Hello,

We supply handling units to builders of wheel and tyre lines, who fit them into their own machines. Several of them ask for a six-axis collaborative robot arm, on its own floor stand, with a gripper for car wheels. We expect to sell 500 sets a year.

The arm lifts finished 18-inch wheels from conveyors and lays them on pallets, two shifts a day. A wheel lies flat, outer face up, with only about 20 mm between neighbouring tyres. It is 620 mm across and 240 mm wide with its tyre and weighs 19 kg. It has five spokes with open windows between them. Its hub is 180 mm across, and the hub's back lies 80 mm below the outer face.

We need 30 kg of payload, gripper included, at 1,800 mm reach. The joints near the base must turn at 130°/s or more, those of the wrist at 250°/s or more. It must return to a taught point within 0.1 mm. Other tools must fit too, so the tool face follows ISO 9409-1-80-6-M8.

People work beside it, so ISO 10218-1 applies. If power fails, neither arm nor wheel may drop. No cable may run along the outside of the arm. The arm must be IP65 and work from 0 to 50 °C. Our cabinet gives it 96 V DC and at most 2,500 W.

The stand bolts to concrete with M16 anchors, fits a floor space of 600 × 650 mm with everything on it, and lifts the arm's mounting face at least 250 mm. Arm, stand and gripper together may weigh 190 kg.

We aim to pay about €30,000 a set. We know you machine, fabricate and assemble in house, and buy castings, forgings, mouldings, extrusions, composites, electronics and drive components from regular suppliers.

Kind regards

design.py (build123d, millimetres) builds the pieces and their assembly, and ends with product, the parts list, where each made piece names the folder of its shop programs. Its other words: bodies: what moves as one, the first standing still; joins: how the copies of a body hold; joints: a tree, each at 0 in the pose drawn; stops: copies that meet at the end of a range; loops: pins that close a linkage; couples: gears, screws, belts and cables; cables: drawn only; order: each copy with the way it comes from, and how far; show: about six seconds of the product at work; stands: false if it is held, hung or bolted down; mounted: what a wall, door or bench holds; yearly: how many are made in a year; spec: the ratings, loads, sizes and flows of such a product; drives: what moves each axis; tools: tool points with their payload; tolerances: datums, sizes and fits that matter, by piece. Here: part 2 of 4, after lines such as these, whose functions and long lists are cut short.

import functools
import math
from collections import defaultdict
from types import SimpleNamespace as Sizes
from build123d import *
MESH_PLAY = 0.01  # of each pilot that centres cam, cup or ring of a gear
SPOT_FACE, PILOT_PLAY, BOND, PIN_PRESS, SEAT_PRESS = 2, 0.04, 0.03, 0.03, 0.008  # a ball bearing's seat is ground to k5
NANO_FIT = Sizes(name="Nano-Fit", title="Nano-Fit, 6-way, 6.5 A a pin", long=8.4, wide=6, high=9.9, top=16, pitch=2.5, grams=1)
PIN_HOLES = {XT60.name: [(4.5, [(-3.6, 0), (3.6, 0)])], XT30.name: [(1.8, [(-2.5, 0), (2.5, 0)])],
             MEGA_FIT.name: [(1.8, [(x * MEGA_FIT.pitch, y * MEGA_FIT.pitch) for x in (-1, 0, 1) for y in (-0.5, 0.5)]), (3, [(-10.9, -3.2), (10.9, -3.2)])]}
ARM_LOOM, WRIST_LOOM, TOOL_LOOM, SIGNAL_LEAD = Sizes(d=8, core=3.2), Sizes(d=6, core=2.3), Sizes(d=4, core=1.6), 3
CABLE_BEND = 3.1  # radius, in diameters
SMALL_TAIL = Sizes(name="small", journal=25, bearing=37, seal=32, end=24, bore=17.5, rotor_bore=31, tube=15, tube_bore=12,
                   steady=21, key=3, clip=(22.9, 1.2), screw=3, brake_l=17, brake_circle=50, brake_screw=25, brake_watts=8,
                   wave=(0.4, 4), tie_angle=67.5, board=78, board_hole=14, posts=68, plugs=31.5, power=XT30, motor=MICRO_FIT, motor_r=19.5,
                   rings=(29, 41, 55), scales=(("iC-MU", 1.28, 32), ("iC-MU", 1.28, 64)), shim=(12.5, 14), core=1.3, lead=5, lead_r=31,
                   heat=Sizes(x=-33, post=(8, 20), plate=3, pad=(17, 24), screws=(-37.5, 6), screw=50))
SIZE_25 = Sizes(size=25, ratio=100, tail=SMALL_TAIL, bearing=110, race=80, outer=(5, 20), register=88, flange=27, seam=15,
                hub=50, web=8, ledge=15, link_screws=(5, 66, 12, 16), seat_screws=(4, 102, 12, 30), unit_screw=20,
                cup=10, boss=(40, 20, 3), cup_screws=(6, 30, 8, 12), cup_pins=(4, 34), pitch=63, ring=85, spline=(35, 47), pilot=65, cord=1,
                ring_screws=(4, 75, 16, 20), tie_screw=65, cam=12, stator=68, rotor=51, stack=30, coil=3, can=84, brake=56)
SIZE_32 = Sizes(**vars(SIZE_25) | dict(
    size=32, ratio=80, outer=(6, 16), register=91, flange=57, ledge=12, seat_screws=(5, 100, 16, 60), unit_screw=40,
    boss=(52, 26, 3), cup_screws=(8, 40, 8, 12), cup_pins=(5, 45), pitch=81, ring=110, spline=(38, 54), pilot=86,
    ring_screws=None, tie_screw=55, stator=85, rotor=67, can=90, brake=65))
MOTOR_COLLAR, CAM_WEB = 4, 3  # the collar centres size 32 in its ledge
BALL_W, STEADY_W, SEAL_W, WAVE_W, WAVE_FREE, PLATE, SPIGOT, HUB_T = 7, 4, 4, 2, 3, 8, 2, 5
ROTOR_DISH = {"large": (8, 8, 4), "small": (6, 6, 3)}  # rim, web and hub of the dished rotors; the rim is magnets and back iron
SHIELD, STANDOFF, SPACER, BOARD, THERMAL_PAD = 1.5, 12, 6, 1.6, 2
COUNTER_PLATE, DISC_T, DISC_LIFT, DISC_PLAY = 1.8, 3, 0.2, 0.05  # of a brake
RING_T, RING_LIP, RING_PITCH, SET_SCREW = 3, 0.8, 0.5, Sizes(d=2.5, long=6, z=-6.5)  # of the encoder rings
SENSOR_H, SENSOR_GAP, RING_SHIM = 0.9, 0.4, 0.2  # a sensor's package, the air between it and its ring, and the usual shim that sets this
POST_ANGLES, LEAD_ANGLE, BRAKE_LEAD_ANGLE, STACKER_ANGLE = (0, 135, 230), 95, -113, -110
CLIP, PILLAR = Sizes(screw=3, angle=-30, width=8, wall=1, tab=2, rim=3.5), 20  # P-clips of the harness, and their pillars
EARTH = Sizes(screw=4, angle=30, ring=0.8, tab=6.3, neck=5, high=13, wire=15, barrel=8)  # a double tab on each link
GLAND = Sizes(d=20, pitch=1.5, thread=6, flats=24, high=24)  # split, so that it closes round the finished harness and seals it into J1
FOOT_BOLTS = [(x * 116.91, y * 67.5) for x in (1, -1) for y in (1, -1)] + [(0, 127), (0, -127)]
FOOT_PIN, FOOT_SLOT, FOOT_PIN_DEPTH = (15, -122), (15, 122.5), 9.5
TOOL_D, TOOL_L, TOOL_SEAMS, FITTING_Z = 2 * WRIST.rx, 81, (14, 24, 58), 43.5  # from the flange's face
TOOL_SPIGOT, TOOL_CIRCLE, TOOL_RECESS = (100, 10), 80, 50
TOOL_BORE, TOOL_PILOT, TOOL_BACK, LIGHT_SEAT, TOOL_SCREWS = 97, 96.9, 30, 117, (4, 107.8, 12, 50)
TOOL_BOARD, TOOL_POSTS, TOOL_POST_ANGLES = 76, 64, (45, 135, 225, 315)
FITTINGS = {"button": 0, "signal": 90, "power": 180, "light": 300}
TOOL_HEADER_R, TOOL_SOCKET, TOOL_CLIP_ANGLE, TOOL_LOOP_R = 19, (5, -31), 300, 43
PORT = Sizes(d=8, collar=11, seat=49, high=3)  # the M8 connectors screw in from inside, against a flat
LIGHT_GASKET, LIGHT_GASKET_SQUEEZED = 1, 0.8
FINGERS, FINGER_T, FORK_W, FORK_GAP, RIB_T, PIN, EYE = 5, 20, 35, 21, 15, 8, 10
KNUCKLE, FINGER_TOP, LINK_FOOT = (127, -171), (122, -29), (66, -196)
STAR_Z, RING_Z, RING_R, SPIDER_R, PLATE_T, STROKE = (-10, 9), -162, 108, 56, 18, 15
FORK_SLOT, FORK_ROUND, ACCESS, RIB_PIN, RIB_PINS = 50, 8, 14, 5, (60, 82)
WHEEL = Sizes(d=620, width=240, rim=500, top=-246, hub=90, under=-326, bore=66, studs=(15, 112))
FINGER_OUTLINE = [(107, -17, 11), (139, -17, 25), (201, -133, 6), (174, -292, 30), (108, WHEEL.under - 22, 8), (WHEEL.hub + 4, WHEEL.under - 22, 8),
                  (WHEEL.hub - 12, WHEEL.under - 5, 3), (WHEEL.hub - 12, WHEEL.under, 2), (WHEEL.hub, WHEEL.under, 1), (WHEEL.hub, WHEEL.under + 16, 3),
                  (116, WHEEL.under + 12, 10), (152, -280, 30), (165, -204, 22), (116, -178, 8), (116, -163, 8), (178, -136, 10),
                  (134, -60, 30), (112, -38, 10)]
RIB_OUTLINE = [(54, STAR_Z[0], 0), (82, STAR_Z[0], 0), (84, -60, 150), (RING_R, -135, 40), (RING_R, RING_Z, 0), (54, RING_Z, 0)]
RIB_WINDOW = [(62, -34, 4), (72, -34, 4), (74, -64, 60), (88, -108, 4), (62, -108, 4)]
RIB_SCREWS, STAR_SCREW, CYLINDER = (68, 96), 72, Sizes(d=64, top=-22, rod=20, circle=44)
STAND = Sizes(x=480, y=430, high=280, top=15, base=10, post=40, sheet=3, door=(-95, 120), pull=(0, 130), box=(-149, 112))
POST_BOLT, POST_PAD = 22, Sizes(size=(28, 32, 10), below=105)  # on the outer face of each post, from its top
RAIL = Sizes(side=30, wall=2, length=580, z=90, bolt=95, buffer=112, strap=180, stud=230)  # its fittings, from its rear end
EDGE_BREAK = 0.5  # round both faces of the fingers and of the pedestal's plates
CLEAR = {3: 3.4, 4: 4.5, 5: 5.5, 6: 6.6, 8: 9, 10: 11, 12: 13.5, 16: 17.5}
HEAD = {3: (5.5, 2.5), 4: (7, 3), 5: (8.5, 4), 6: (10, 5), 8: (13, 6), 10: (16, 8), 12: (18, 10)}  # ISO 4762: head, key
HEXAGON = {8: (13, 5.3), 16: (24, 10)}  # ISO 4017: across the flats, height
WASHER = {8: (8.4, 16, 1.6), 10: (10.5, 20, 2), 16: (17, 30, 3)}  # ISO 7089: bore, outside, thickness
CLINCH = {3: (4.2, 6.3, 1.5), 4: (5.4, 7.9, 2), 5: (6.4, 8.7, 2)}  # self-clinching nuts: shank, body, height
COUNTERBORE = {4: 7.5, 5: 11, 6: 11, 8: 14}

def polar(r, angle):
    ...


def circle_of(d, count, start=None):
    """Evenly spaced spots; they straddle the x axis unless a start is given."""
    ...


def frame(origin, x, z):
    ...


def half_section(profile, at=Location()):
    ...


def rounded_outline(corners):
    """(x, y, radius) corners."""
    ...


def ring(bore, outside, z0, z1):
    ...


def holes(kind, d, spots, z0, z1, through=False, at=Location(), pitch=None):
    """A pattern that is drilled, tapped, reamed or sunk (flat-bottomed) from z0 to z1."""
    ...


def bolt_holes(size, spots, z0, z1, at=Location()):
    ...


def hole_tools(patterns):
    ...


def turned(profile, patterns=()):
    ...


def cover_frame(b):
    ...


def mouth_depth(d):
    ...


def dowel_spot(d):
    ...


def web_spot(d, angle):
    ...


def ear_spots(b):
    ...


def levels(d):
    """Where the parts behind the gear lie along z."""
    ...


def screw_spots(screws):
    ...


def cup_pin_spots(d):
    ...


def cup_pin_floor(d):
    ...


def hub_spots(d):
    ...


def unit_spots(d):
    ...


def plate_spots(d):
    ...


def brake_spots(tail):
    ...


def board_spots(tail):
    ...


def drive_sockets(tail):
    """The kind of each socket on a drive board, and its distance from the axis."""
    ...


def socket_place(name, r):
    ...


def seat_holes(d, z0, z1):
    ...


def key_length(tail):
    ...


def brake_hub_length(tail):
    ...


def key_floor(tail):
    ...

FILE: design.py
def cable_tube_profile(d):
    bore, r, rear = d.tail.tube_bore / 2, (d.tail.tube - BOND) / 2, levels(d).rings - RING_LIP - RING_SHIM
    return [(bore, 1), (r, 1, 0.4), (r, rear, 0.4), (bore, rear)]


def make_cable_tube(d):
    return turned(cable_tube_profile(d))


def make_seam_seal(d):
    """Tight in the link's mouth; its lip runs on the drive."""
    r, lip, seat = d.bearing / 2 + 0.6, d.bearing / 2 - 0.2, d.bearing / 2 + 3.2
    return turned([(r, 0), (seat, 0), (seat, SEAL_W), (r, SEAL_W), (lip, SEAL_W / 2 + 0.2), (lip, SEAL_W / 2 - 0.2)])


def notched_disc(tail, hole):
    """The outline of shield and boards, with a notch for the motor's lead and a flat for the heat post."""
    with BuildSketch() as disc:
        Circle(tail.board / 2)
        Circle(hole / 2, mode=Mode.SUBTRACT)
        with PolarLocations(tail.lead_r + 10, 1, LEAD_ANGLE):
            SlotCenterToCenter(20, tail.lead + 0.6, mode=Mode.SUBTRACT)
        with Locations((tail.heat.x + 0.5, 0)):
            Rectangle(tail.board, tail.board, align=(Align.MAX, Align.CENTER), mode=Mode.SUBTRACT)
    return disc.sketch


def make_shield(tail):
    with BuildPart() as piece:
        extrude(notched_disc(tail, tail.end + 4), SHIELD)
        add(hole_tools([bolt_holes(tail.screw, brake_spots(tail), SHIELD, 0), holes("drill", 4.2, board_spots(tail), SHIELD, 0, True)]),
            mode=Mode.SUBTRACT)
        if tail is SMALL_TAIL:  # the heads of the tie screws pass its rim
            add(hole_tools([holes("drill", HEAD[4][0] + 1, plate_spots(SIZE_25), SHIELD, 0, True)]), mode=Mode.SUBTRACT)
    return piece.part


def make_encoder_board(tail):
    with BuildPart() as piece:
        extrude(notched_disc(tail, tail.board_hole), BOARD)
        add(hole_tools([holes("drill", 3.2, board_spots(tail), BOARD, 0, True)]), mode=Mode.SUBTRACT)
    return piece.part


def make_drive_board(tail):
    with BuildPart() as piece:
        add(make_encoder_board(tail))
        add(hole_tools([holes("drill", d, spots, BOARD, 0, True, socket_place(name, r))
                        for name, (c, r) in drive_sockets(tail).items() for d, spots in PIN_HOLES.get(c.name, ())]), mode=Mode.SUBTRACT)
    return piece.part


def heat_spots(tail):
    x, y = tail.heat.screws
    return [(x, y), (x, -y)]


def heat_post_height(tail):
    return tail.brake_l + STANDOFF + SPACER + 2 * BOARD + THERMAL_PAD


def heat_post_holes(tail):
    return [bolt_holes(tail.screw, heat_spots(tail), heat_post_height(tail), 0)]


def make_heat_post(tail):
    with BuildPart() as piece:
        with BuildSketch():
            with Locations((tail.heat.x, 0)):
                Rectangle(*tail.heat.post, align=(Align.MAX, Align.CENTER))
        extrude(amount=heat_post_height(tail))
        add(hole_tools(heat_post_holes(tail)), mode=Mode.SUBTRACT)
    return piece.part


def heat_plate_outline(tail):
    h = tail.heat
    with BuildSketch() as outline:
        with Locations((h.x + 1 + h.pad[0], 0)):
            RectangleRounded(h.post[0] + 1 + h.pad[0], max(h.post[1], h.pad[1]), 3, align=(Align.MAX, Align.CENTER))
    return outline.sketch


def heat_plate_holes(tail):
    return [bolt_holes(tail.screw, heat_spots(tail), tail.heat.plate, 0)]


def make_heat_plate(tail):
    with BuildPart() as piece:
        extrude(heat_plate_outline(tail), tail.heat.plate)
        add(hole_tools(heat_plate_holes(tail)), mode=Mode.SUBTRACT)
    return piece.part


def make_thermal_pad(tail):
    """It lies on the six transistors, which sink into it."""
    with BuildPart() as piece:
        with BuildSketch():
            with Locations((tail.heat.x + 1, 0)):
                RectangleRounded(*tail.heat.pad, 3, align=(Align.MIN, Align.CENTER))
        extrude(amount=THERMAL_PAD)
    return piece.part


# ---------------------------------------------------------------- bought parts of the drives
def race_front(d):
    """Size 32's cup is as wide as the race, which lies ahead of it, inside the heads of the seat screws."""
    return d.outer[0] - d.seat_screws[0] * (d is SIZE_32)


def raceway(d, side):
    """The crossed rollers' track, as a vee."""
    r, middle, half = d.race / 2 + side * 0.03, (race_front(d) + d.outer[1] - 3) / 2, d.size / 10
    return [(r, middle - half), (r + half, middle), (r, middle + half)]


def main_bearing_inner_holes(d):
    size, _, _, length = d.link_screws
    return [holes("tap", size, screw_spots(d.link_screws), 0, length - d.web + 2),
            holes("tap", d.cup_screws[0], screw_spots(d.cup_screws), d.cup, 0, True),
            holes("tap", d.tail.screw, hub_spots(d), 0, 7), holes("sink", size - PIN_PRESS, dowel_spot(d), 0, size),
            holes("sink", d.cup_pins[0] - PIN_PRESS, cup_pin_spots(d), d.cup, cup_pin_floor(d))]


def make_main_bearing_inner(d):
    race, rear, dish = raceway(d, -1), d.outer[1] - SPIGOT - 1, d.pitch / 2 + 2
    dished = [(dish, rear), (dish, d.cup + 3)] * (rear > d.cup + 3)
    return turned([(d.boss[1] / 2, 0, 0.3), (race[0][0], 0, 0.5), *race, (race[0][0], rear), *dished,
                   (d.boss[0] / 2 + 3, d.cup + 3), (d.boss[0] / 2 + 3, d.cup), (d.boss[1] / 2, d.cup)], main_bearing_inner_holes(d))


def make_main_bearing_outer(d):
    race, (front, rear) = raceway(d, 1), d.outer
    neck, recess = (d.seat_screws[1] - HEAD[d.seat_screws[0]][0] - 1.5) / 2, rear - SPIGOT - (1 if d is SIZE_32 else 0.5)
    collar = [(neck, race_front(d), 0.5), (neck, front)] * (race_front(d) < front)
    return turned([(race[0][0], race_front(d)), *collar, (d.bearing / 2, front, 1), (d.bearing / 2, rear), (d.register / 2, rear),
                   (d.register / 2, recess), (race[0][0], recess), *race[::-1]],
                  [seat_holes(d, front, rear), bolt_holes(4, unit_spots(d), front, rear)])


def make_flexspline(d):
    boss, bore, thick = d.boss
    r, floor, rim = d.pitch / 2, d.cup + max(thick, 4.5), d.spline[1] - SPIGOT - 1
    return turned([(bore / 2, d.cup), (boss / 2, d.cup), (boss / 2, floor - 2.5), (boss / 2 + 3, floor - 0.8), (r, floor - 0.8), (r, rim, 0.3),
                   (r - 0.8, rim, 0.2), (r - 0.8, floor), (boss / 2 + 2, floor), (boss / 2 + 0.5, d.cup + thick), (bore / 2, d.cup + thick)],
                  [bolt_holes(d.cup_screws[0], screw_spots(d.cup_screws), d.cup + thick, d.cup),
                   holes("ream", d.cup_pins[0], cup_pin_spots(d), d.cup + thick, d.cup, True)])


def tie_holes(d):
    return [holes("tap", 4, plate_spots(d), d.spline[1], d.spline[0], True)]


def make_circular_spline(d):
    (front, rear), teeth, pilot, gland = d.spline, d.pitch / 2 + 0.1, d.pilot / 2, 1.4 * d.cord
    spigot = pilot - MESH_PLAY / 2
    fixing = seat_holes(d, front, rear) if d is SIZE_32 else bolt_holes(d.ring_screws[0], screw_spots(d.ring_screws), front, rear)
    return turned([(teeth, front - 3, 0.4), (spigot, front - 3, 0.3), (spigot, front), (d.ring / 2, front, 0.3), (d.ring / 2, rear, 0.3),
                   (pilot + gland, rear), (pilot + gland, rear - 0.8 * d.cord), (pilot, rear - 0.8 * d.cord),
                   (pilot, rear - SPIGOT - 0.5), (teeth, rear - SPIGOT - 0.5)],
                  [fixing, *tie_holes(d)])


def keyed_bore(tail):
    with BuildSketch() as bore:
        Circle(tail.end / 2)
        Rectangle(key_floor(tail) + tail.key + 0.2, tail.key + 0.02, align=(Align.MIN, Align.CENTER))
    return bore.sketch


def make_wave_generator(d):
    """The oval cam in its thin ball bearing, on a keyed hub."""
    z, r, front = levels(d), d.pitch / 2 - 0.85, d.spline[0] + 1
    with BuildPart() as piece:
        with BuildSketch(Plane.XY.offset(front)):
            Ellipse(r, r - d.pitch / d.ratio)
        extrude(amount=z.wall - SPIGOT - 1 - front)
        chamfer(piece.edges().group_by(Axis.Z)[0], 0.8)
        revolve(half_section(ring(0, d.tail.bearing + 7, z.cam + d.cam, z.wall)), Axis.Z, mode=Mode.SUBTRACT)
        revolve(half_section(ring(1.66 * r, 1.88 * r, front, front + 1.5)), Axis.Z, mode=Mode.SUBTRACT)
        revolve(half_section(ring(0, d.tail.end + 14, z.cam, z.cam + d.cam)), Axis.Z)
        if d is SIZE_32:  # its hub lies ahead of the cam
            revolve(half_section(ring(0, d.tail.bearing + 7 + 2 * CAM_WEB, front - CAM_WEB, front)), Axis.Z)
        extrude(keyed_bore(d.tail), z.wall, mode=Mode.SUBTRACT)
    return piece.part


def make_stator(d):
    bore, r = d.rotor / 2 + 0.6, d.stator / 2 - 0.025
    entry = (r, 0, 0.5) if d is SIZE_32 else (r, 0)
    return turned([(bore, 0), (bore + 1, 0), (bore + 1, -d.coil, 1.5), (r - 2.5, -d.coil, 1.5), (r - 2.5, 0), entry, (r, d.stack),
                   (r - 1.5, d.stack), (r - 1.5, d.stack + d.coil, 0.5), (bore + 1, d.stack + d.coil, 1.5), (bore + 1, d.stack), (bore, d.stack)])


def make_rotor(d):
    """All but the smallest are dished from both faces, which leaves a web between hub and rim."""
    with BuildPart() as piece:
        revolve(half_section(ring(d.tail.rotor_bore, d.rotor, 0, d.stack)), Axis.Z)
        if d is not SIZE_25:
            rim, web, hub = ROTOR_DISH[d.tail.name]
            deep = (d.stack - web) / 2
            for z in (0, d.stack - deep):
                revolve(half_section(ring(d.tail.rotor_bore + 2 * hub, d.rotor - 2 * rim, z, z + deep)), Axis.Z, mode=Mode.SUBTRACT)
    return piece.part


def make_brake(d):
    """Counter plate, armature and coil, round the slot in which the disc runs. It is drawn lifted."""
    tail, armature = d.tail, COUNTER_PLATE + DISC_T + 2 * DISC_LIFT
    bore, slot = tail.bearing / 2 - 1.5, tail.brake_circle / 2 - tail.screw + 0.5
    return turned([(bore, 0), (d.brake / 2, 0), (d.brake / 2, tail.brake_l, 0.5), (bore, tail.brake_l), (bore, armature), (slot, armature),
                   (slot, COUNTER_PLATE), (bore, COUNTER_PLATE)], [bolt_holes(tail.screw, brake_spots(tail), tail.brake_l, 0)])


def brake_square(tail, play=0):
    with BuildSketch() as square:
        Rectangle(tail.journal + 3.5 + play, tail.journal + 3.5 + play, rotation=45)
        Circle((tail.bearing - 4 + play) / 2, mode=Mode.INTERSECT)
    return square.sketch


def make_brake_hub(d):
    """Keyed to the shaft; its nose bears on the inner ring of the locating bearing."""
    tail = d.tail
    with BuildPart() as piece:
        revolve(half_section(ring(0, tail.journal + 3, 0, 1)), Axis.Z)
        extrude(Pos(0, 0, 1) * brake_square(tail), brake_hub_length(tail) - 1)
        extrude(keyed_bore(tail), brake_hub_length(tail), mode=Mode.SUBTRACT)
    return piece.part


def make_brake_disc(d):
    """It slides on the hub's square, so that the springs pinch it between armature and counter plate."""
    with BuildPart() as piece:
        with BuildSketch(Plane.XY.offset(COUNTER_PLATE + DISC_LIFT)):
            Circle(d.tail.brake_circle / 2 - d.tail.screw)
        extrude(amount=DISC_T)
        extrude(brake_square(d.tail, DISC_PLAY), d.tail.brake_l, mode=Mode.SUBTRACT)
    return piece.part


def sensor_radius(scale):
    """A sensor lies midway between the master track and the nonius track inside it."""
    _, pole, pairs = scale
    return pole * pairs / math.pi - max(1.8, pole)


SET_SCREW_AT = frame((0, 0, SET_SCREW.z), (0, 0, 1), (0, -1, 0))


def set_screw_holes(tail):
    return [holes("tap", SET_SCREW.d, [(0, 0)], tail.end / 2 + SET_SCREW.long + 1, tail.end / 2 - 0.5, True, SET_SCREW_AT)]


def make_motor_encoder_ring(tail):
    """z = 0 is the magnetic face. Its set screw holds it level with the output ring; its lip keeps the steady bearing in."""
    (_, inside, outside), hub, lip = tail.rings, tail.end / 2 + SET_SCREW.long + 1, tail.steady / 2 - 0.7
    return turned([(tail.end / 2, -8.5, 0.3), (hub, -8.5, 0.3), (hub, -4.8), (outside / 2, -4.8, 0.5), (outside / 2, 0), (inside / 2, 0), (inside / 2, -3.7),
                   (lip, -3.7), (lip, -4.5), (tail.end / 2, -4.5)], set_screw_holes(tail))


def make_output_encoder_ring(tail):
    """A cap nut: it is screwed on until its lip clamps the shim to the tube's end."""
    bore, thread, r = tail.tube_bore / 2, tail.tube / 2, tail.rings[0] / 2
    return turned([(thread, -RING_T), (r, -RING_T), (r, 0), (bore, 0, 0.6), (bore, -RING_LIP), (thread, -RING_LIP)])


def make_encoder_shim(tail):
    """Its thickness is chosen for each drive, so that the output ring runs at the sensors' gap."""
    return turned(ring(*tail.shim, 0, RING_SHIM))


def ball_track(bore, outside, width, gap):
    r, ball = bore / 2 + 0.16 * (outside - bore) + gap, width / 5
    return [(r, 0), (r, width / 2 - ball), (r + ball, width / 2), (r, width / 2 + ball), (r, width)]


def make_ball_inner(bore, outside, width):
    return turned([(bore / 2, 0), *ball_track(bore, outside, width, 0), (bore / 2, width)])


def make_ball_outer(bore, outside, width):
    return turned([(outside / 2, 0, 0.3), (outside / 2, width, 0.3), *ball_track(bore, outside, width, 0.05)[::-1]])


def make_lip_seal(bore, outside):
    r = bore / 2
    return turned([(r + 0.6, 0), (outside / 2, 0), (outside / 2, SEAL_W), (r + 0.6, SEAL_W), (r, 2.5), (r, 1.5)])


def make_lead_sleeve(tail):
    return turned(ring(3 * tail.core + 0.1, tail.lead, -SPIGOT, PLATE + tail.brake_l + STANDOFF + SPACER + 2 * BOARD + 4))


def make_earth_lug():
    """A ring with two upright 6.3 x 0.8 tabs of DIN 46244."""
    with BuildPart() as piece:
        with BuildSketch():
            Circle(EARTH.screw)
            Rectangle(2 * EARTH.screw, 4)
            Circle(EARTH.screw / 2 + 0.15, mode=Mode.SUBTRACT)
        extrude(amount=EARTH.ring)
        for turn in (0, 180):
            with BuildSketch(Plane.YZ.rotated((0, 0, turn)).offset(EARTH.screw)):
                Rectangle(4, EARTH.neck, align=(Align.CENTER, Align.MIN))
                with Locations((0, EARTH.neck)):
                    Rectangle(EARTH.tab, EARTH.high - EARTH.neck, align=(Align.CENTER, Align.MIN))
            extrude(amount=EARTH.ring)
    return piece.part


def make_earth_plug():
    """A flag receptacle, about its tab; the wire leaves along y."""
    with BuildPart() as piece:
        with BuildSketch(Plane.XY.offset(EARTH.neck)):
            Rectangle(3, EARTH.tab + 1.3)
        extrude(amount=EARTH.wire - EARTH.neck)
        with BuildSketch(Plane.XZ.offset(EARTH.barrel / 2)):
            with Locations((0, EARTH.wire)):
                Circle(1.9)
        extrude(amount=-1.5 * EARTH.barrel)
        with BuildSketch():
            Rectangle(EARTH.ring, EARTH.tab)
        extrude(amount=EARTH.high, mode=Mode.SUBTRACT)
    return piece.part


def clip_eye(loom):
    """Where the harness lies in a P-clip: beside its screw, and over its seat."""
    return loom.d / 2 + CLIP.wall + CLIP.rim, loom.d / 2 + CLIP.wall


def make_p_clip(loom):
    with BuildPart() as piece:
        with BuildSketch(Plane.YZ):
            with Locations((-CLIP.rim, 0)):
                Rectangle(CLIP.rim + clip_eye(loom)[0], CLIP.tab, align=(Align.MIN, Align.MIN))
            with Locations(clip_eye(loom)):
                Circle(loom.d / 2 + CLIP.wall)
                Circle(loom.d / 2, mode=Mode.SUBTRACT)
        extrude(amount=CLIP.width / 2, both=True)
        add(hole_tools([bolt_holes(3, [(0, 0)], 0, CLIP.tab)]), mode=Mode.SUBTRACT)
    return piece.part


def make_gland():
    with BuildPart() as piece:
        for z, high in ((0, 4), (7, 11)):  # the body and the cap nut
            with BuildSketch(Plane.XY.offset(z)):
                RegularPolygon(GLAND.flats / 2, 6, major_radius=False)
            extrude(amount=high)
        revolve(half_section([(0, -GLAND.thread), (GLAND.d / 2, -GLAND.thread, 0.5), (GLAND.d / 2, GLAND.high, 3), (0, GLAND.high)]), Axis.Z)
        revolve(half_section(ring(0, ARM_LOOM.d, -GLAND.thread, GLAND.high)), Axis.Z, mode=Mode.SUBTRACT)
    return piece.part


def make_clinch_nut(size):
    shank, body, high = CLINCH[size]
    return turned([(size / 2, -0.9), (shank / 2, -0.9), (shank / 2, 0), (body / 2, 0), (body / 2, high), (size / 2, high)])


def make_o_ring(bore, cord):
    with BuildPart() as piece:
        Torus((bore + cord) / 2, cord / 2)
    return piece.part


def make_wave_spring(tail):
    """Drawn as it sits, pressed from WAVE_FREE to WAVE_W, with straight flanks"""
    (thick, waves), bore, outside = tail.wave, tail.seal - 0.4, tail.bearing - 0.4
    corners = [(360 / waves * (k + share), z) for k in range(waves) for share, z in ((0, 0), (0.1, 0), (0.5, WAVE_W - thick), (0.6, WAVE_W - thick))]
    sections = [half_section(ring(0.8 * bore, 1.2 * outside, z, z + thick), Rot(0, 0, angle)) for angle, z in corners]
    with BuildPart() as piece:
        for pair in zip(sections, sections[1:] + sections[:1]):
            loft(pair, ruled=True)
        revolve(half_section(ring(bore, outside, -1, WAVE_FREE)), Axis.Z, mode=Mode.INTERSECT)
    return piece.part


def make_circlip(tail):
    groove, thick = tail.clip
    with BuildPart() as piece:
        with BuildSketch():
            Circle(tail.end / 2 + 3)
            Circle(groove / 2, mode=Mode.SUBTRACT)
            Rectangle(tail.end, 4, align=(Align.MAX, Align.CENTER), mode=Mode.SUBTRACT)
        extrude(amount=-thick)
    return piece.part


def make_key(tail):
    with BuildPart() as piece:
        with BuildSketch(Plane.YZ):
            SlotOverall(key_length(tail), tail.key, rotation=90)
        extrude(amount=tail.key)
    return piece.part


def make_cable_guard(bore):
    r = bore / 2
    return turned([(r, -1, 0.4), (r + 2.5, -1), (r + 2.5, 0), (r + 1.1, 0), (r + 1.1, HUB_T + 1, 0.4), (r, HUB_T + 1)])


def plug_nose(c):
    with BuildSketch() as nose:
        Rectangle(c.long - 2, c.wide - 2)
        chamfer(nose.vertices().sort_by(Axis((0, 0, 0), (1, 1, 0)))[-1], 1.2)  # the key
    return nose.sketch


def make_socket(c):
    with BuildPart() as piece:
        Box(c.long, c.wide, c.high, align=(Align.CENTER, Align.CENTER, Align.MIN))
        extrude(Pos(0, 0, 2) * plug_nose(c), c.high, mode=Mode.SUBTRACT)
    return piece.part


def make_plug(c):
    with BuildPart() as piece:
        extrude(Pos(0, 0, 2) * plug_nose(c), c.high - 2)
        with BuildSketch(Plane.XY.offset(c.high)):
            RectangleRounded(c.long, c.wide, 1)
        extrude(amount=c.top - c.high)
    return piece.part


def make_stacker():
    with BuildPart() as piece:
        Box(3.4, 6.8, SPACER, align=(Align.CENTER, Align.CENTER, Align.MIN))
    return piece.part


def make_cap_screw(size, length):
    head, key = HEAD[size]
    with BuildPart() as piece:
        revolve(half_section([(0, -length), (size / 2, -length, 0.4), (size / 2, 0), (head / 2, 0), (head / 2, size, size / 10), (0, size)]), Axis.Z)
        with BuildSketch(Plane.XY.offset(size)):
            RegularPolygon(key / 2, 6, major_radius=False)
        extrude(amount=-0.55 * size, mode=Mode.SUBTRACT)
    return piece.part


def make_set_screw():
    with BuildPart() as piece:
        revolve(half_section([(0, -SET_SCREW.long), (SET_SCREW.d / 2, -SET_SCREW.long, 0.3), (SET_SCREW.d / 2, 0), (0, 0)]), Axis.Z)
        with BuildSketch():
            RegularPolygon(0.65, 6, major_radius=False)
        extrude(amount=-2.3, mode=Mode.SUBTRACT)
    return piece.part


def make_hex_bolt(size, length):
    with BuildPart() as piece:
        with BuildSketch():
            RegularPolygon(HEXAGON[size][0] / 2, 6, major_radius=False)
        extrude(amount=HEXAGON[size][1])
        revolve(half_section([(0, -length), (size / 2, -length, 0.6), (size / 2, 0), (0, 0)]), Axis.Z)
    return piece.part


def make_hex_nut(size, high):
    with BuildPart() as piece:
        with BuildSketch():
            RegularPolygon(HEXAGON[size][0] / 2, 6, major_radius=False)
            Circle(size / 2, mode=Mode.SUBTRACT)
        extrude(amount=high)
    return piece.part


def make_washer(size):
    bore, outside, thick = WASHER[size]
    return turned(ring(bore, outside, 0, thick))


def make_dowel(d, length):
    return turned([(0, 0), (d / 2, 0, d / 10), (d / 2, length, d / 10), (0, length)])


def make_spacer(high):
    with BuildPart() as piece:
        with BuildSketch():
            RegularPolygon(2.5, 6, major_radius=False)
        extrude(amount=high)
        revolve(half_section(ring(0, 3, -SPACER, 0)), Axis.Z)
        revolve(half_section(ring(0, 3, high - SPACER + 0.7, high)), Axis.Z, mode=Mode.SUBTRACT)
    return piece.part


# ================================================================ tool end: z runs back from the flange's face, x toward its pin
def tool_flange_profile():
    (spigot, high), (plate, body, _), pilot = TOOL_SPIGOT, TOOL_SEAMS, TOOL_PILOT / 2
    return [(0, 24), (TOOL_RECESS / 2 - 1, 24), (TOOL_RECESS / 2 - 1, 11), (TOOL_RECESS / 2, 11), (TOOL_RECESS / 2, 0, 1),
            (spigot / 2 - 0.015, 0, 0.5), (spigot / 2 - 0.015, high), (TOOL_D / 2, high, 1), (TOOL_D / 2, plate), (LIGHT_SEAT / 2, plate),
            (LIGHT_SEAT / 2, body, 0.3), (pilot, body), (pilot, TOOL_BACK, 0.5), (0, TOOL_BACK)]


TOOL_POST_SPOTS = [polar(TOOL_POSTS / 2, a) for a in TOOL_POST_ANGLES]
TOOL_SCREW_SPOTS = circle_of(*TOOL_SCREWS[1:3])
LIGHT_LEAD_R = LIGHT_SEAT / 2 + 0.5


def tool_flange_holes():
    return [holes("tap", 8, circle_of(TOOL_CIRCLE, 6), 0, 18), holes("ream", 8, [(TOOL_CIRCLE / 2, 0)], 0, 8),
            bolt_holes(4, TOOL_SCREW_SPOTS, TOOL_SPIGOT[1], TOOL_SEAMS[1]),
            holes("sink", COUNTERBORE[4], TOOL_SCREW_SPOTS, TOOL_SPIGOT[1], TOOL_SPIGOT[1] + 4.5),
            holes("tap", 3, TOOL_POST_SPOTS, TOOL_BACK, TOOL_BACK - 7)]


def make_tool_flange():
    return turned(tool_flange_profile(), tool_flange_holes())


def fitting_frame(name):
    """z points inward from the tool body's skin."""
    return Rot(0, 0, FITTINGS[name]) * frame((TOOL_D / 2, 0, FITTING_Z), (0, 0, 1), (-1, 0, 0))


def tool_body_profile():
    _, front, rear = TOOL_SEAMS
    return [(TOOL_BORE / 2, front, 0.5), (TOOL_D / 2, front, 0.3), (TOOL_D / 2, rear, 0.3), (TOOL_BORE / 2, rear, 0.5)]


def tool_body_holes():
    wall = (TOOL_D - TOOL_BORE) / 2 + 1
    patterns = [bolt_holes(4, TOOL_SCREW_SPOTS, *TOOL_SEAMS[1:])]
    for name, face, bore in (("button", 18, 12), ("signal", 12, 8), ("power", 12, 8)):
        patterns += [holes("sink", face, [(0, 0)], 0, 1, at=fitting_frame(name)), holes("tap", bore, [(0, 0)], 1, wall, True, fitting_frame(name), 1)]
    return patterns


LIGHT_GROOVE = Sizes(angle=FITTINGS["light"], width=5, depth=14, reach=LIGHT_SEAT / 2 + 2.5)  # the light strip's lead
PORT_FLAT_DEPTH = TOOL_SEAMS[2] - FITTING_Z + PORT.collar / 2 + 2


def port_flats():
    with BuildSketch() as flats:
        for name in ("signal", "power"):
            with PolarLocations(PORT.seat - 6, 1, FITTINGS[name]):
                RectangleRounded(12, PORT.collar + 10, 4.5)
    return flats.sketch


def make_tool_body():
    g = LIGHT_GROOVE
    with BuildPart() as piece:
        revolve(half_section(tool_body_profile()), Axis.Z)
        add(hole_tools(tool_body_holes()), mode=Mode.SUBTRACT)
        with BuildSketch(Plane.XY.offset(TOOL_SEAMS[1])):
            with PolarLocations(g.reach - 10, 1, g.angle):
                SlotOverall(20, g.width)
        extrude(amount=g.depth, mode=Mode.SUBTRACT)
        extrude(Pos(0, 0, TOOL_SEAMS[2]) * port_flats(), -PORT_FLAT_DEPTH, mode=Mode.SUBTRACT)
    return piece.part


ADAPTER_FLOOR = TOOL_L - mouth_depth(SIZE_25)
ADAPTER_WEB = ADAPTER_FLOOR - SIZE_25.web


def tool_adapter_profile():
    d, face, pilot = SIZE_25, TOOL_SEAMS[2], TOOL_PILOT / 2
    return [(d.hub / 2, ADAPTER_WEB, 0.3), (pilot - 3, ADAPTER_WEB), (pilot - 3, face - 3), (pilot, face - 3, 0.5), (pilot, face),
            (TOOL_D / 2, face, 0.3), (TOOL_D / 2, TOOL_L, 0.3), (d.bearing / 2 + 3, TOOL_L, 0.5), (d.bearing / 2 + 3, TOOL_L - SEAL_W),
            (d.bearing / 2 + 1, TOOL_L - SEAL_W), (d.bearing / 2 + 1, ADAPTER_FLOOR), (d.hub / 2, ADAPTER_FLOOR, 0.5)]


def tool_adapter_holes():
    d = SIZE_25
    return [bolt_holes(5, screw_spots(d.link_screws), ADAPTER_WEB, ADAPTER_FLOOR), holes("ream", 5, dowel_spot(d), ADAPTER_WEB, ADAPTER_FLOOR, True),
            holes("tap", 4, TOOL_SCREW_SPOTS, TOOL_SEAMS[2], ADAPTER_FLOOR, True),
            *[holes("tap", size, [web_spot(d, angle)], ADAPTER_WEB, ADAPTER_FLOOR, True) for size, angle in ((CLIP.screw, TOOL_CLIP_ANGLE), (EARTH.screw, EARTH.angle))]]


def make_tool_adapter():
    return turned(tool_adapter_profile(), tool_adapter_holes())


def light_ring_profile():
    return ring(LIGHT_SEAT + 3.2, TOOL_D - 1, TOOL_SEAMS[0] + LIGHT_GASKET_SQUEEZED, TOOL_SEAMS[1] - LIGHT_GASKET_SQUEEZED)


def make_light_ring():
    return turned(light_ring_profile())


def make_light_gasket():
    return turned(ring(LIGHT_SEAT + 3.2, TOOL_D - 0.4, 0, LIGHT_GASKET))


def make_light_strip():
    return turned(ring(LIGHT_SEAT + 0.05, LIGHT_SEAT + 3, TOOL_SEAMS[0], TOOL_SEAMS[1] - 1))

def make_tool_board():
    pegs = [(TOOL_SOCKET[0] - 6.6, TOOL_SOCKET[1] + side * NANO_FIT.pitch) for side in (1, -1)]
    return turned(ring(0, TOOL_BOARD, 0, BOARD), [holes("drill", 3.2, TOOL_POST_SPOTS, BOARD, 0, True), holes("drill", 1.7, pegs, BOARD, 0, True)])


def make_tool_connector(d, out):
    r, collar, seat = PORT.d / 2, PORT.collar / 2, TOOL_D / 2 - PORT.seat
    return turned([(0, 0), (d / 2 - 1, 0), (d / 2 - 1, -out), (d / 2, -out, 0.4), (d / 2, 1), (r, 1), (r, seat), (collar, seat),
                   (collar, seat + PORT.high, 0.4), (0, seat + PORT.high)])


TOOL_PLUG = Sizes(d=9, out=15, leg=18)


def make_gripper_plug():
    r = TOOL_PLUG.d / 2
    with BuildPart() as piece:
        revolve(half_section([(0, -TOOL_PLUG.out - r), (r, -TOOL_PLUG.out - r, 1), (r, -1.5, 0.4), (2.64, -1.5), (2.64, 0), (0, 0)]), Axis.Z)
        with BuildSketch(Plane.YZ):
            with Locations((0, -TOOL_PLUG.out)):
                Circle(r - 1.2)
        extrude(amount=-TOOL_PLUG.leg)
    return piece.part


def make_button():
    return turned([(0, -3.3), (4.5, -3.3, 0.4), (4.5, -2.3), (6.7, -2.3, 0.6), (6.7, 1), (6, 1), (6, 13, 0.4), (0, 13)])


# ================================================================ gripper
FINGER_ANGLES = [360 * k / FINGERS for k in range(FINGERS)]
RIB_ANGLES = [a + 180 / FINGERS for a in FINGER_ANGLES]
LINK_L = math.dist(LINK_FOOT, FINGER_TOP)
RUNNING_EYE = PIN + 0.05


def upright(angle):
    """A plane through the gripper's axis: x is the radius, y the height."""
    return Rot(0, 0, angle) * Rot(90, 0, 0)


def star_outline(r, reach, width, start, slot=None):
    with BuildSketch() as star:
        Circle(r)
        with PolarLocations(reach / 2, FINGERS, start):
            RectangleRounded(reach, width, 2)
        fillet([v for v in star.vertices() if abs(math.hypot(v.X, v.Y) - r) < 0.01 and abs(v.Y) > 0.01], 6.5)
        if slot:
            with PolarLocations(slot + reach / 2, FINGERS, start):
                RectangleRounded(reach, FORK_GAP, 6.5, mode=Mode.SUBTRACT)
    return star.sketch


def fork_corners(r):
    """What comes off the ends of the forks to round them about their pins."""
    tip, half = r + PLATE_T / 2, PLATE_T / 2
    corner = rounded_outline([(r, half, 0), (tip, half, FORK_ROUND), (tip, -half, FORK_ROUND), (r, -half, 0), (r, -PLATE_T, 0), (tip + 2, -PLATE_T, 0),
                              (tip + 2, PLATE_T, 0), (r, PLATE_T, 0)])
    with BuildPart() as corners:
        for angle in FINGER_ANGLES:
            extrude(upright(angle) * corner, FORK_W / 2 + 1, both=True)
    return corners.part


def gripper_plate_outline():
    return star_outline(TOOL_SPIGOT[0] / 2 + 6, RIB_OUTLINE[1][0], RIB_T, RIB_ANGLES[0])


def rib_pin_spots(end):
    return [polar(RIB_PINS[end], a) for a in RIB_ANGLES]


def access_holes():
    """The flange's screws and their key pass here."""
    return holes("drill", ACCESS, circle_of(TOOL_CIRCLE, 6), -PLATE_T / 2, PLATE_T / 2, True)


def gripper_plate_holes():
    spots = [polar(STAR_SCREW, a) for a in RIB_ANGLES]
    return [bolt_holes(8, circle_of(TOOL_CIRCLE, 6), 0, STAR_Z[0]), holes("ream", 8 - PIN_PRESS, [(TOOL_CIRCLE / 2, 0)], 0, STAR_Z[0], True),
            bolt_holes(6, spots, STAR_Z[1], STAR_Z[0]), holes("sink", COUNTERBORE[6], spots, STAR_Z[1], 0),
            holes("ream", RIB_PIN + BOND, rib_pin_spots(0), STAR_Z[1], STAR_Z[0], True)]


def make_gripper_plate():
    with BuildPart() as piece:
        extrude(Pos(0, 0, STAR_Z[0]) * gripper_plate_outline(), STAR_Z[1] - STAR_Z[0])
        r = TOOL_SPIGOT[0] / 2  # takes the flange's 100 h8 spigot
        revolve(half_section([(0, 0), (r, 0), (r, STAR_Z[1] - 0.5), (r + 0.5, STAR_Z[1]), (0, STAR_Z[1])]), Axis.Z, mode=Mode.SUBTRACT)
        add(hole_tools(gripper_plate_holes()), mode=Mode.SUBTRACT)
    return piece.part


def fork_holes(r):
    return [holes("ream", PIN - PIN_PRESS, [(r, 0)], FORK_W / 2, -FORK_W / 2, True, upright(a)) for a in FINGER_ANGLES]


def gripper_ring_outline():
    return star_outline(RING_R, KNUCKLE[0] + PLATE_T / 2, FORK_W, 0, FORK_SLOT)


RING_SCREW_SPOTS = [polar(r, a) for a in RIB_ANGLES for r in RIB_SCREWS]


def gripper_ring_holes():
    top = PLATE_T / 2
    return [bolt_holes(6, RING_SCREW_SPOTS + circle_of(CYLINDER.circle, 4), -top, top),
            holes("sink", COUNTERBORE[6], RING_SCREW_SPOTS + circle_of(CYLINDER.circle, 4), -top, top - 10),
            holes("drill", CYLINDER.rod + 2, [(0, 0)], -top, top, True), access_holes(), holes("ream", RIB_PIN + BOND, rib_pin_spots(1), -top, top, True)]


def make_gripper_ring():
    with BuildPart() as piece:
        extrude(gripper_ring_outline(), PLATE_T / 2, both=True)
        add(hole_tools(gripper_ring_holes() + fork_holes(KNUCKLE[0])), mode=Mode.SUBTRACT)
        add(fork_corners(KNUCKLE[0]), mode=Mode.SUBTRACT)
    return piece.part


def spider_outline():
    return star_outline(SPIDER_R, LINK_FOOT[0] + PLATE_T / 2, FORK_W, 0, FORK_SLOT)


def spider_holes():
    return [bolt_holes(10, [(0, 0)], -PLATE_T / 2, PLATE_T / 2), access_holes()]


def make_spider():
    with BuildPart() as piece:
        extrude(spider_outline(), PLATE_T / 2, both=True)
        add(hole_tools(spider_holes() + fork_holes(LINK_FOOT[0])), mode=Mode.SUBTRACT)
        add(fork_corners(LINK_FOOT[0]), mode=Mode.SUBTRACT)
    return piece.part


def rib_holes():
    edge = frame((0, 0, 0), (1, 0, 0), (0, 1, 0))
    return [holes("tap", 6, [(STAR_SCREW, 0)], STAR_Z[0], STAR_Z[0] - 12, at=edge),
            holes("tap", 6, [(r, 0) for r in RIB_SCREWS], RING_Z, RING_Z + 12, at=edge),
            holes("ream", RIB_PIN - PIN_PRESS, [(RIB_PINS[0], 0)], STAR_Z[0], STAR_Z[0] - RIB_PIN, at=edge),
            holes("ream", RIB_PIN - PIN_PRESS, [(RIB_PINS[1], 0)], RING_Z, RING_Z + RIB_PIN, at=edge)]


def make_rib():
    with BuildPart() as piece:
        extrude(rounded_outline(RIB_OUTLINE), RIB_T / 2, both=True)
        extrude(rounded_outline(RIB_WINDOW), RIB_T, both=True, mode=Mode.SUBTRACT)
        add(hole_tools(rib_holes()), mode=Mode.SUBTRACT)
    return piece.part


def finger_holes():
    return [holes("ream", RUNNING_EYE, [KNUCKLE, FINGER_TOP], FINGER_T / 2, -FINGER_T / 2, True)]


def make_finger():
    with BuildPart() as piece:
        extrude(rounded_outline(FINGER_OUTLINE), FINGER_T / 2, both=True)
        chamfer(piece.faces().filter_by(Axis.Z).edges(), EDGE_BREAK)
        add(hole_tools(finger_holes()), mode=Mode.SUBTRACT)
    return piece.part


def push_link_plan():
    """Seen along the pins' square: a bar that widens into a fork."""
    half = [(-EYE - 2, FINGER_T / 2, 0), (LINK_L - 50, FINGER_T / 2, 7), (LINK_L - 42, FORK_W / 2, 2), (LINK_L + EYE + 2, FORK_W / 2, 0),
            (LINK_L + EYE + 2, FORK_GAP / 2, 0), (LINK_L - 32, FORK_GAP / 2, 6.5)]
    return rounded_outline(half + [(x, -y, r) for x, y, r in half[::-1]])


def push_link_holes():
    return [holes("ream", RUNNING_EYE, [(0, 0)], FINGER_T / 2, -FINGER_T / 2, True), holes("ream", PIN - PIN_PRESS, [(LINK_L, 0)], FORK_W / 2, -FORK_W / 2, True)]


def make_push_link():
    with BuildPart() as piece:
        extrude(Plane.XZ * push_link_plan(), EYE, both=True)
        with BuildSketch():
            with Locations((LINK_L / 2, 0)):
                SlotCenterToCenter(LINK_L, 2 * EYE)
        extrude(amount=FORK_W, both=True, mode=Mode.INTERSECT)
        add(hole_tools(push_link_holes()), mode=Mode.SUBTRACT)
    return piece.part


PISTON_Z, ROD_END = RING_Z + 30, LINK_FOOT[1] + PLATE_T / 2
CYLINDER_HOLES = [holes("tap", 6, circle_of(CYLINDER.circle, 4), RING_Z, RING_Z + 12)]
ROD_HOLES = [holes("tap", 10, [(0, 0)], ROD_END, ROD_END + 15)]


def make_cylinder():
    r, top, roof = CYLINDER.rod / 2 + 0.03, CYLINDER.top, PISTON_Z + 21  # 1 of stroke is left when the fingers meet the wheel
    return turned([(r, RING_Z), (CYLINDER.d / 2, RING_Z, 1), (CYLINDER.d / 2, RING_Z + 20), (CYLINDER.d / 2 - 2, RING_Z + 20),
                   (CYLINDER.d / 2 - 2, top - 14), (CYLINDER.d / 2, top - 14), (CYLINDER.d / 2, top, 2), (0, top), (0, roof),
                   (15.05, roof), (15.05, PISTON_Z - STROKE), (r, PISTON_Z - STROKE)], CYLINDER_HOLES)


def make_cylinder_rod():
    r = CYLINDER.rod / 2
    return turned([(0, ROD_END), (r, ROD_END, 0.5), (r, PISTON_Z), (15, PISTON_Z), (15, PISTON_Z + 20), (0, PISTON_Z + 20)], ROD_HOLES)


def make_tyre():
    """z = 0 is the middle of the tread."""
    r, bead, half = WHEEL.d / 2, WHEEL.rim / 2 - 12.5, WHEEL.width / 2
    side = [(r, half - 6, 24), (r - 36, half + 2, 40), (bead + 13, half - 2, 0), (bead + 13, half - 9, 0), (bead, half - 9, 0),
            (bead, half - 19, 0), (r - 36, half - 6, 20), (r - 13, half - 15, 12)]
    with BuildPart() as piece:
        revolve(Plane.XZ * rounded_outline(side + [(x, -y, f) for x, y, f in side[::-1]]), Axis.Z)
        for z in (-72, -26, 0, 26, 72):
            revolve(half_section(ring(WHEEL.d - 12, WHEEL.d + 2, z - 3.5, z + 3.5)), Axis.Z, mode=Mode.SUBTRACT)
        with PolarLocations(r, 48):
            with Locations((0, 0, half - 20), (0, 0, 20 - half), Pos(0, 0, 49) * Rot(-35, 0, 0), Pos(0, 0, -49) * Rot(35, 0, 0)):
                Box(9, 4, 36, mode=Mode.SUBTRACT)
    return piece.part


def make_wheel():
    """18 x 8.5, offset 40, five studs on 112."""
    r, bead, half = WHEEL.rim / 2, WHEEL.rim / 2 - 12, WHEEL.width / 2
    under, bore = half + WHEEL.under - WHEEL.top, WHEEL.bore / 2
    with BuildPart() as piece:
        revolve(half_section([(bore, half - 30), (134, half - 8), (bead - 14, half - 2), (bead - 4, half - 8), (r, half - 1), (r, half - 9),
                              (bead, half - 9), (bead, 9 - half), (r, 9 - half), (r, 3 - half), (bead - 3, 3 - half), (bead - 3, half - 22),
                              (134, half - 34), (WHEEL.hub, half - 52), (WHEEL.hub, under, 2), (bore, under)]), Axis.Z)
        with BuildSketch():
            for angle in FINGER_ANGLES:
                Polygon((0, 0), polar(2 * r, angle - 24), polar(2 * r, angle + 24), align=None)
            Circle(bead - 10, mode=Mode.INTERSECT)
            Circle(WHEEL.hub, mode=Mode.SUBTRACT)
            with PolarLocations(WHEEL.studs[1] / 2, 5):
                Circle(WHEEL.studs[0] / 2)
        extrude(amount=half, mode=Mode.SUBTRACT)
    return piece.part


# ================================================================ pedestal: most pieces stand on z = 0
POST_SPOTS = [(x * (STAND.x - STAND.post) / 2, y * (STAND.y - STAND.post) / 2) for x in (1, -1) for y in (1, -1)]
POST_H = STAND.high - STAND.top - STAND.base
ANCHOR_D, ANCHOR_SPOTS = 18, [(0.8 * x, 0.8 * y) for x, y in POST_SPOTS]  # for four M16 anchors
FIXTURE_SPOTS = [(side * 170, 0) for side in (1, -1)]  # the floor plate is screwed down here to be chamfered
FOOT_DOWELS = [FOOT_PIN, FOOT_SLOT]
DOOR_SCREWS = [(x, z) for x in (STAND.door[0] + 14, STAND.door[1] - 14) for z in (22, POST_H - 22)]
BOX_SCREWS = [(STAND.box[0] + x, STAND.box[1] + z) for x in (-40, 40) for z in (-92, 92)]
PULL_SIZE = (66, 36)


def top_plate_holes():
    return [holes("tap", 10, FOOT_BOLTS, STAND.top, 0, True), holes("ream", 8 - PIN_PRESS, FOOT_DOWELS, STAND.top, 0, True)]


def floor_plate_holes():
    return [bolt_holes(6, FIXTURE_SPOTS, STAND.base, 0)]


def plate_outline(spots, d):
    with BuildSketch() as outline:
        RectangleRounded(STAND.x, STAND.y, 6)
        with Locations(*spots):
            Circle(d / 2, mode=Mode.SUBTRACT)
    return outline.sketch


def top_plate_outline():
    return plate_outline(POST_SPOTS, CLEAR[16])


def floor_plate_outline():
    with BuildSketch() as outline:
        add(plate_outline(ANCHOR_SPOTS, ANCHOR_D))
        RectangleRounded(STAND.x - 200, STAND.y - 200, 30, mode=Mode.SUBTRACT)
    return outline.sketch


def open_edges(plate):
    """The rims of both faces, without the bolt holes, which washers cover."""
    return [edge for edge in plate.faces().filter_by(Axis.Z).edges() if not edge.is_closed]


def make_top_plate():
    with BuildPart() as piece:
        extrude(top_plate_outline(), STAND.top)
        chamfer(open_edges(piece), EDGE_BREAK)
        add(hole_tools(top_plate_holes()), mode=Mode.SUBTRACT)
    return piece.part


def make_floor_plate():
    with BuildPart() as piece:
        extrude(floor_plate_outline(), STAND.base)
        chamfer(open_edges(piece), EDGE_BREAK)
        add(hole_tools(floor_plate_holes()), mode=Mode.SUBTRACT)
    return piece.part


POST_FACE = frame((STAND.post / 2, 0, POST_H), (0, 1, 0), (1, 0, 0))
RAIL_TOP, RAIL_FACE = frame((0, RAIL.side / 2, 0), (0, 0, 1), (0, 1, 0)), frame((RAIL.side / 2, 0, 0), (0, 0, 1), (1, 0, 0))


def post_holes():
    return [holes("tap", 16, [(0, 0)], POST_H, POST_H - 26), holes("tap", 8, [(0, -POST_BOLT)], 0, -14, True, POST_FACE)]


def make_post_pad():
    with BuildPart() as piece:
        with BuildSketch():
            RectangleRounded(*POST_PAD.size[:2], 4)
        extrude(amount=POST_PAD.size[2])
    return piece.part


def make_post():
    with BuildPart() as piece:
        with BuildSketch():
            RectangleRounded(STAND.post, STAND.post, 2)
        extrude(amount=POST_H)
        add(hole_tools(post_holes()), mode=Mode.SUBTRACT)
    return piece.part


def rail_holes():
    return [bolt_holes(8, [(RAIL.bolt, 0), (RAIL.stud, 0)], 0, -RAIL.side, RAIL_TOP), holes("drill", 8, [(RAIL.buffer, 0)], 0, -RAIL.wall, True, RAIL_FACE)]


def make_side_rail():
    with BuildPart() as piece:
        with BuildSketch():
            RectangleRounded(RAIL.side, RAIL.side, 2 * RAIL.wall)
            RectangleRounded(RAIL.side - 2 * RAIL.wall, RAIL.side - 2 * RAIL.wall, RAIL.wall, mode=Mode.SUBTRACT)
        extrude(amount=RAIL.length)
        add(hole_tools(rail_holes()), mode=Mode.SUBTRACT)
    return piece.part


def make_rail_strap():
    with BuildPart() as piece:
        with BuildSketch():
            RectangleRounded(RAIL.side + 6, RAIL.side + 6, 2 * RAIL.wall + 3)
            Rectangle(8, RAIL.side / 2 + 12, align=(Align.CENTER, Align.MAX))
            RectangleRounded(RAIL.side, RAIL.side, 2 * RAIL.wall, mode=Mode.SUBTRACT)
        extrude(amount=12.5, both=True)
    return piece.part


def make_rail_buffer():
    return turned([(0, -5), (4.1, -5, 1), (4.1, 0), (10, 0), (10, 5, 2), (0, 5)])


def make_rail_plug():
    with BuildPart() as piece:
        with BuildSketch():
            RectangleRounded(RAIL.side, RAIL.side, 2 * RAIL.wall)
        extrude(amount=3)
        with BuildSketch():
            RectangleRounded(RAIL.side - 2 * RAIL.wall, RAIL.side - 2 * RAIL.wall, RAIL.wall)  # its ribs, pressed flat
        extrude(amount=-12)
    return piece.part


def wall_outline(side):
    with BuildSketch() as outline:
        Rectangle(side - 2 * STAND.post, POST_H, align=(Align.CENTER, Align.MIN))
    return outline.sketch


def make_wall(side):
    with BuildPart() as piece:
        extrude(wall_outline(side), STAND.sheet)
    return piece.part


def front_wall_outline():
    with BuildSketch() as outline:
        add(wall_outline(STAND.x))
        with Locations((sum(STAND.door) / 2, POST_H / 2)):
            RectangleRounded(STAND.door[1] - STAND.door[0] - 56, POST_H - 70, 10, mode=Mode.SUBTRACT)
        with Locations(STAND.box):
            Circle(25, mode=Mode.SUBTRACT)
    return outline.sketch


def front_wall_holes():
    return [holes("drill", CLINCH[5][0], DOOR_SCREWS + BOX_SCREWS, STAND.sheet, 0, True)]


def make_front_wall():
    with BuildPart() as piece:
        extrude(front_wall_outline(), STAND.sheet)
        add(hole_tools(front_wall_holes()), mode=Mode.SUBTRACT)
    return piece.part


def make_door():
    with BuildPart() as piece:
        with BuildSketch():
            with Locations((sum(STAND.door) / 2, POST_H / 2)):
                RectangleRounded(STAND.door[1] - STAND.door[0], POST_H - 10, 4)
            with Locations(STAND.pull):
                RectangleRounded(*PULL_SIZE, 6, mode=Mode.SUBTRACT)
            with Locations(*DOOR_SCREWS):
                Circle(3, mode=Mode.SUBTRACT)
        extrude(amount=STAND.sheet)
    return piece.part


def make_door_pull():
    with BuildPart() as piece:
        with BuildSketch():
            RectangleRounded(PULL_SIZE[0] + 8, PULL_SIZE[1] + 8, 10)
        extrude(amount=2)
        with BuildSketch():
            RectangleRounded(*PULL_SIZE, 6)
        extrude(amount=-16)
        with BuildSketch(Plane.XY.offset(2)):
            RectangleRounded(PULL_SIZE[0] - 4, PULL_SIZE[1] - 4, 4)
        extrude(amount=-16, mode=Mode.SUBTRACT)
    return piece.part


def make_junction_box():
    with BuildPart() as piece:
        with BuildSketch():
            RectangleRounded(100, 204, 6)
            with Locations(*[(x - STAND.box[0], z - STAND.box[1]) for x, z in BOX_SCREWS]):
                Circle(3, mode=Mode.SUBTRACT)
        extrude(amount=STAND.sheet)
        with BuildSketch():
            RectangleRounded(84, 168, 6)
        extrude(amount=56)
        fillet(piece.edges().group_by(Axis.Z)[-1], 3)
        for x, y, d, high in ((12, 22, 30, 100), (-22, -28, 24, 84), (-22, 56, 20, 74)):  # sockets on its lid
            add(Pos(x, y, 0) * turned([(0, 50), (d / 2 + 3, 50), (d / 2 + 3, 64), (d / 2, 64), (d / 2, high, 2), (0, high)]))
        with BuildSketch(Plane.YZ.offset(42)):  # glands on its side
            with Locations((14, 28), (50, 28)):
                RegularPolygon(8, 6)
        extrude(amount=16)
        with BuildSketch(Plane.XZ.offset(-84)):  # and on top
            with Locations((-18, 30), (14, 30)):
                RegularPolygon(10, 6)
        extrude(amount=-18)
    return piece.part


# ================================================================ where each copy sits, what holds it, and when it goes in
PIECES, EARTHS, PLACES, BODIES = {}, {}, defaultdict(list), defaultdict(list)
JOINS, JOINTS, COUPLES, LOOPS, DRIVES, CABLES, ORDER = [], [], [], [], [], [], []
FLIP, UP, DOWN = Rot(180, 0, 0), (0, 0, 1), (0, 0, -1)
SILVER, WHITE, STAND_PAINT, BLUE, ANODISED = "#9ea3ab paint", "#ecebea paint", "#a9b5c2 paint", "#1c4fc0 plastic", "aluminium"
GREEN, ALONG, BACK = "#7fae2a plastic", (1, 0, 0), (-1, 0, 0)


def made(name, material, finish, folder=None, **more):
    PIECES[name] = {"folder": folder or name.lower().replace(" ", "_"), "material": material, "finish": finish, **more}
    return name


def bought(name, title, material=None, finish=None, grams=None, **more):
    known = {"material": material, "finish": finish, "grams": grams}
    PIECES[name] = {"bought": title, **{k: v for k, v in known.items() if v}, **more}
    return name


def point(at, *xyz):
    return (at * Pos(*xyz)).position


def way(at, *xyz):
    return point(at, *xyz) - at.position


def threads(patterns):
    return [{"male": False, "d": h.d, "pitch": h.pitch, "from": point(h.at, x, y, h.z0), "to": point(h.at, x, y, h.z1)}
            for h in patterns if h.kind == "tap" for x, y in h.spots]


def put_all(piece, body, places):
    names = [f"{piece}-{len(PLACES[piece]) + k + 1}" for k in range(len(places))]
    PLACES[piece] += places
    BODIES[body] += names
    return names


def put(piece, body, place):
    return put_all(piece, body, [place])[0]


def step(names, at=None, side=UP, travel=40):
    names = [names] if isinstance(names, str) else names
    return {"put": names} if at is None else {"put": names, "from": way(at, *side), "travel": travel}


def group(name, *steps):
    ORDER.append({"group": name, "steps": list(steps)})
    return "@" + name


def join(kind, *pairs):
    JOINS.extend([a, b, kind] for a, b in pairs)


def screws(size, length, body, at, spots, z, side=UP, lock="thread lock"):
    """The step that drives cap screws whose heads bear at z, on that side."""
    piece = bought(f"Screw M{size}x{length}, {lock}", f"ISO4762 M{size}x{length}")
    places = [at * Pos(x, y, z) * (Location() if side == UP else FLIP) for x, y in spots]
    return step(put_all(piece, body, places), at, side, length + size + 2)


def one_by_one(many):
    return [many | {"put": [name]} for name in many["put"]]


def dowels(d, length, body, at, spots, z):
    return put_all(bought(f"Dowel {d}x{length}", f"ISO2338 {d}x{length}"), body, [at * Pos(x, y, z) for x, y in spots])


def output_dowel(d, body, out, onto):
    """The step that presses in the pin which clocks the next link, while the output still lies bare on the anvil."""
    size = d.link_screws[0]
    pin = dowels(size, 2 * size, body, out, dowel_spot(d), -size)
    join("press", (pin[0], onto))
    return step(pin, out, DOWN)


def clinch_nuts(size, sheet, body, at, spots, z):
    """The step that presses nuts into a sheet from behind."""
    nuts = put_all(bought(f"Clinch nut M{size}", f"CLINCH M{size}"), body, [at * Pos(x, y, z) * FLIP for x, y in spots])
    join("press", *[(nut, sheet) for nut in nuts])
    return step(nuts, at, DOWN, 10)


def on_web(out, d, angle=EARTH.angle):
    """A place between two screws of a mouth, inside the link; x points outward."""
    return out * FLIP * Rot(0, 0, angle) * Pos(d.link_screws[1] / 2, 0, d.web)


def on_ear(place, b):
    return place * cover_frame(b) * Pos(*ear_spots(b)[2])


def earth_lug(link, body, place, *turns):
    """The steps that screw a link's earth lug to bare metal and push a plug, turned by so much, on each tab that is used."""
    lug = put(bought("Earth lug", "upright double earth tab 6.3 x 0.8 for M4, toothed", "brass C260", "nickel", 1.5), body, place)
    tabs = [place * Pos(side * (EARTH.screw + EARTH.ring / 2), 0) * Rot(0, 0, turn) for side, turn in zip((-1, 1), turns)]
    plugs = put_all(bought("Earth plug", "locking flag receptacle 6.3, insulated", "brass C260", GREEN, 1), body, tabs)
    join("press", *[(plug, lug) for plug in plugs])  # its spring grips the tab
    EARTHS[link] = [station(body, tab, (0, EARTH.barrel, EARTH.wire), (0, -1, 0)) for tab in tabs]
    return [step(lug, place, UP, 15), screws(EARTH.screw, 8, body, place, [(0, 0)], EARTH.ring), step(plugs, place, UP, 10)]


def ball_bearing(kind, inner_body, outer_body, place):
    title = {"6805": "ball bearing 6805-2RS 25x37x7", "6808": "ball bearing 6808-2RS 40x52x7", "6705": "ball bearing 6705-2RS 25x32x4",
             "6702": "ball bearing 6702-2RS 15x21x4"}[kind]
    return [put(bought(f"Bearing {kind} {part} ring", title, "bearing steel 100Cr6", "steel"), body, place)
            for part, body in (("inner", inner_body), ("outer", outer_body))]


def station(body, at, spot, heading):
    return body, point(at, *spot), way(at, *heading).normalized()


def backward(*stations):
    return [(body, spot, -heading) for body, spot, heading in stations[::-1]]


def cable(d, finish, *stations):
    """From each (body, point, heading) to the next a cable bends, runs straight, and bends again."""
    radius, through = CABLE_BEND * d, [stations[0]]
    chord = lambda a, b: (a + b).normalized() * (a - b).length * radius
    for (body, start, first), (onward, end, last) in zip(stations, stations[1:]):
        run = (end - start).normalized()
        for _ in range(60):
            run = (run * 2 * radius + end - chord(run, last) - start - chord(first, run)).normalized()
        middles = [(first + run).normalized(), (run + last).normalized()]
        for spot in ((body, start + chord(first, middles[0]), middles[0]), (body, start + chord(first, run), run),
                     (onward, end - chord(run, last), run), (onward, end - chord(middles[1], last), middles[1])):
            if min((spot[1] - through[-1][1]).length, (spot[1] - end).length) > 0.4:
                through.append(spot)
        through.append((onward, end, last))
    CABLES.append({"d": d, "finish": finish, "through": [list(spot) for spot in through]})
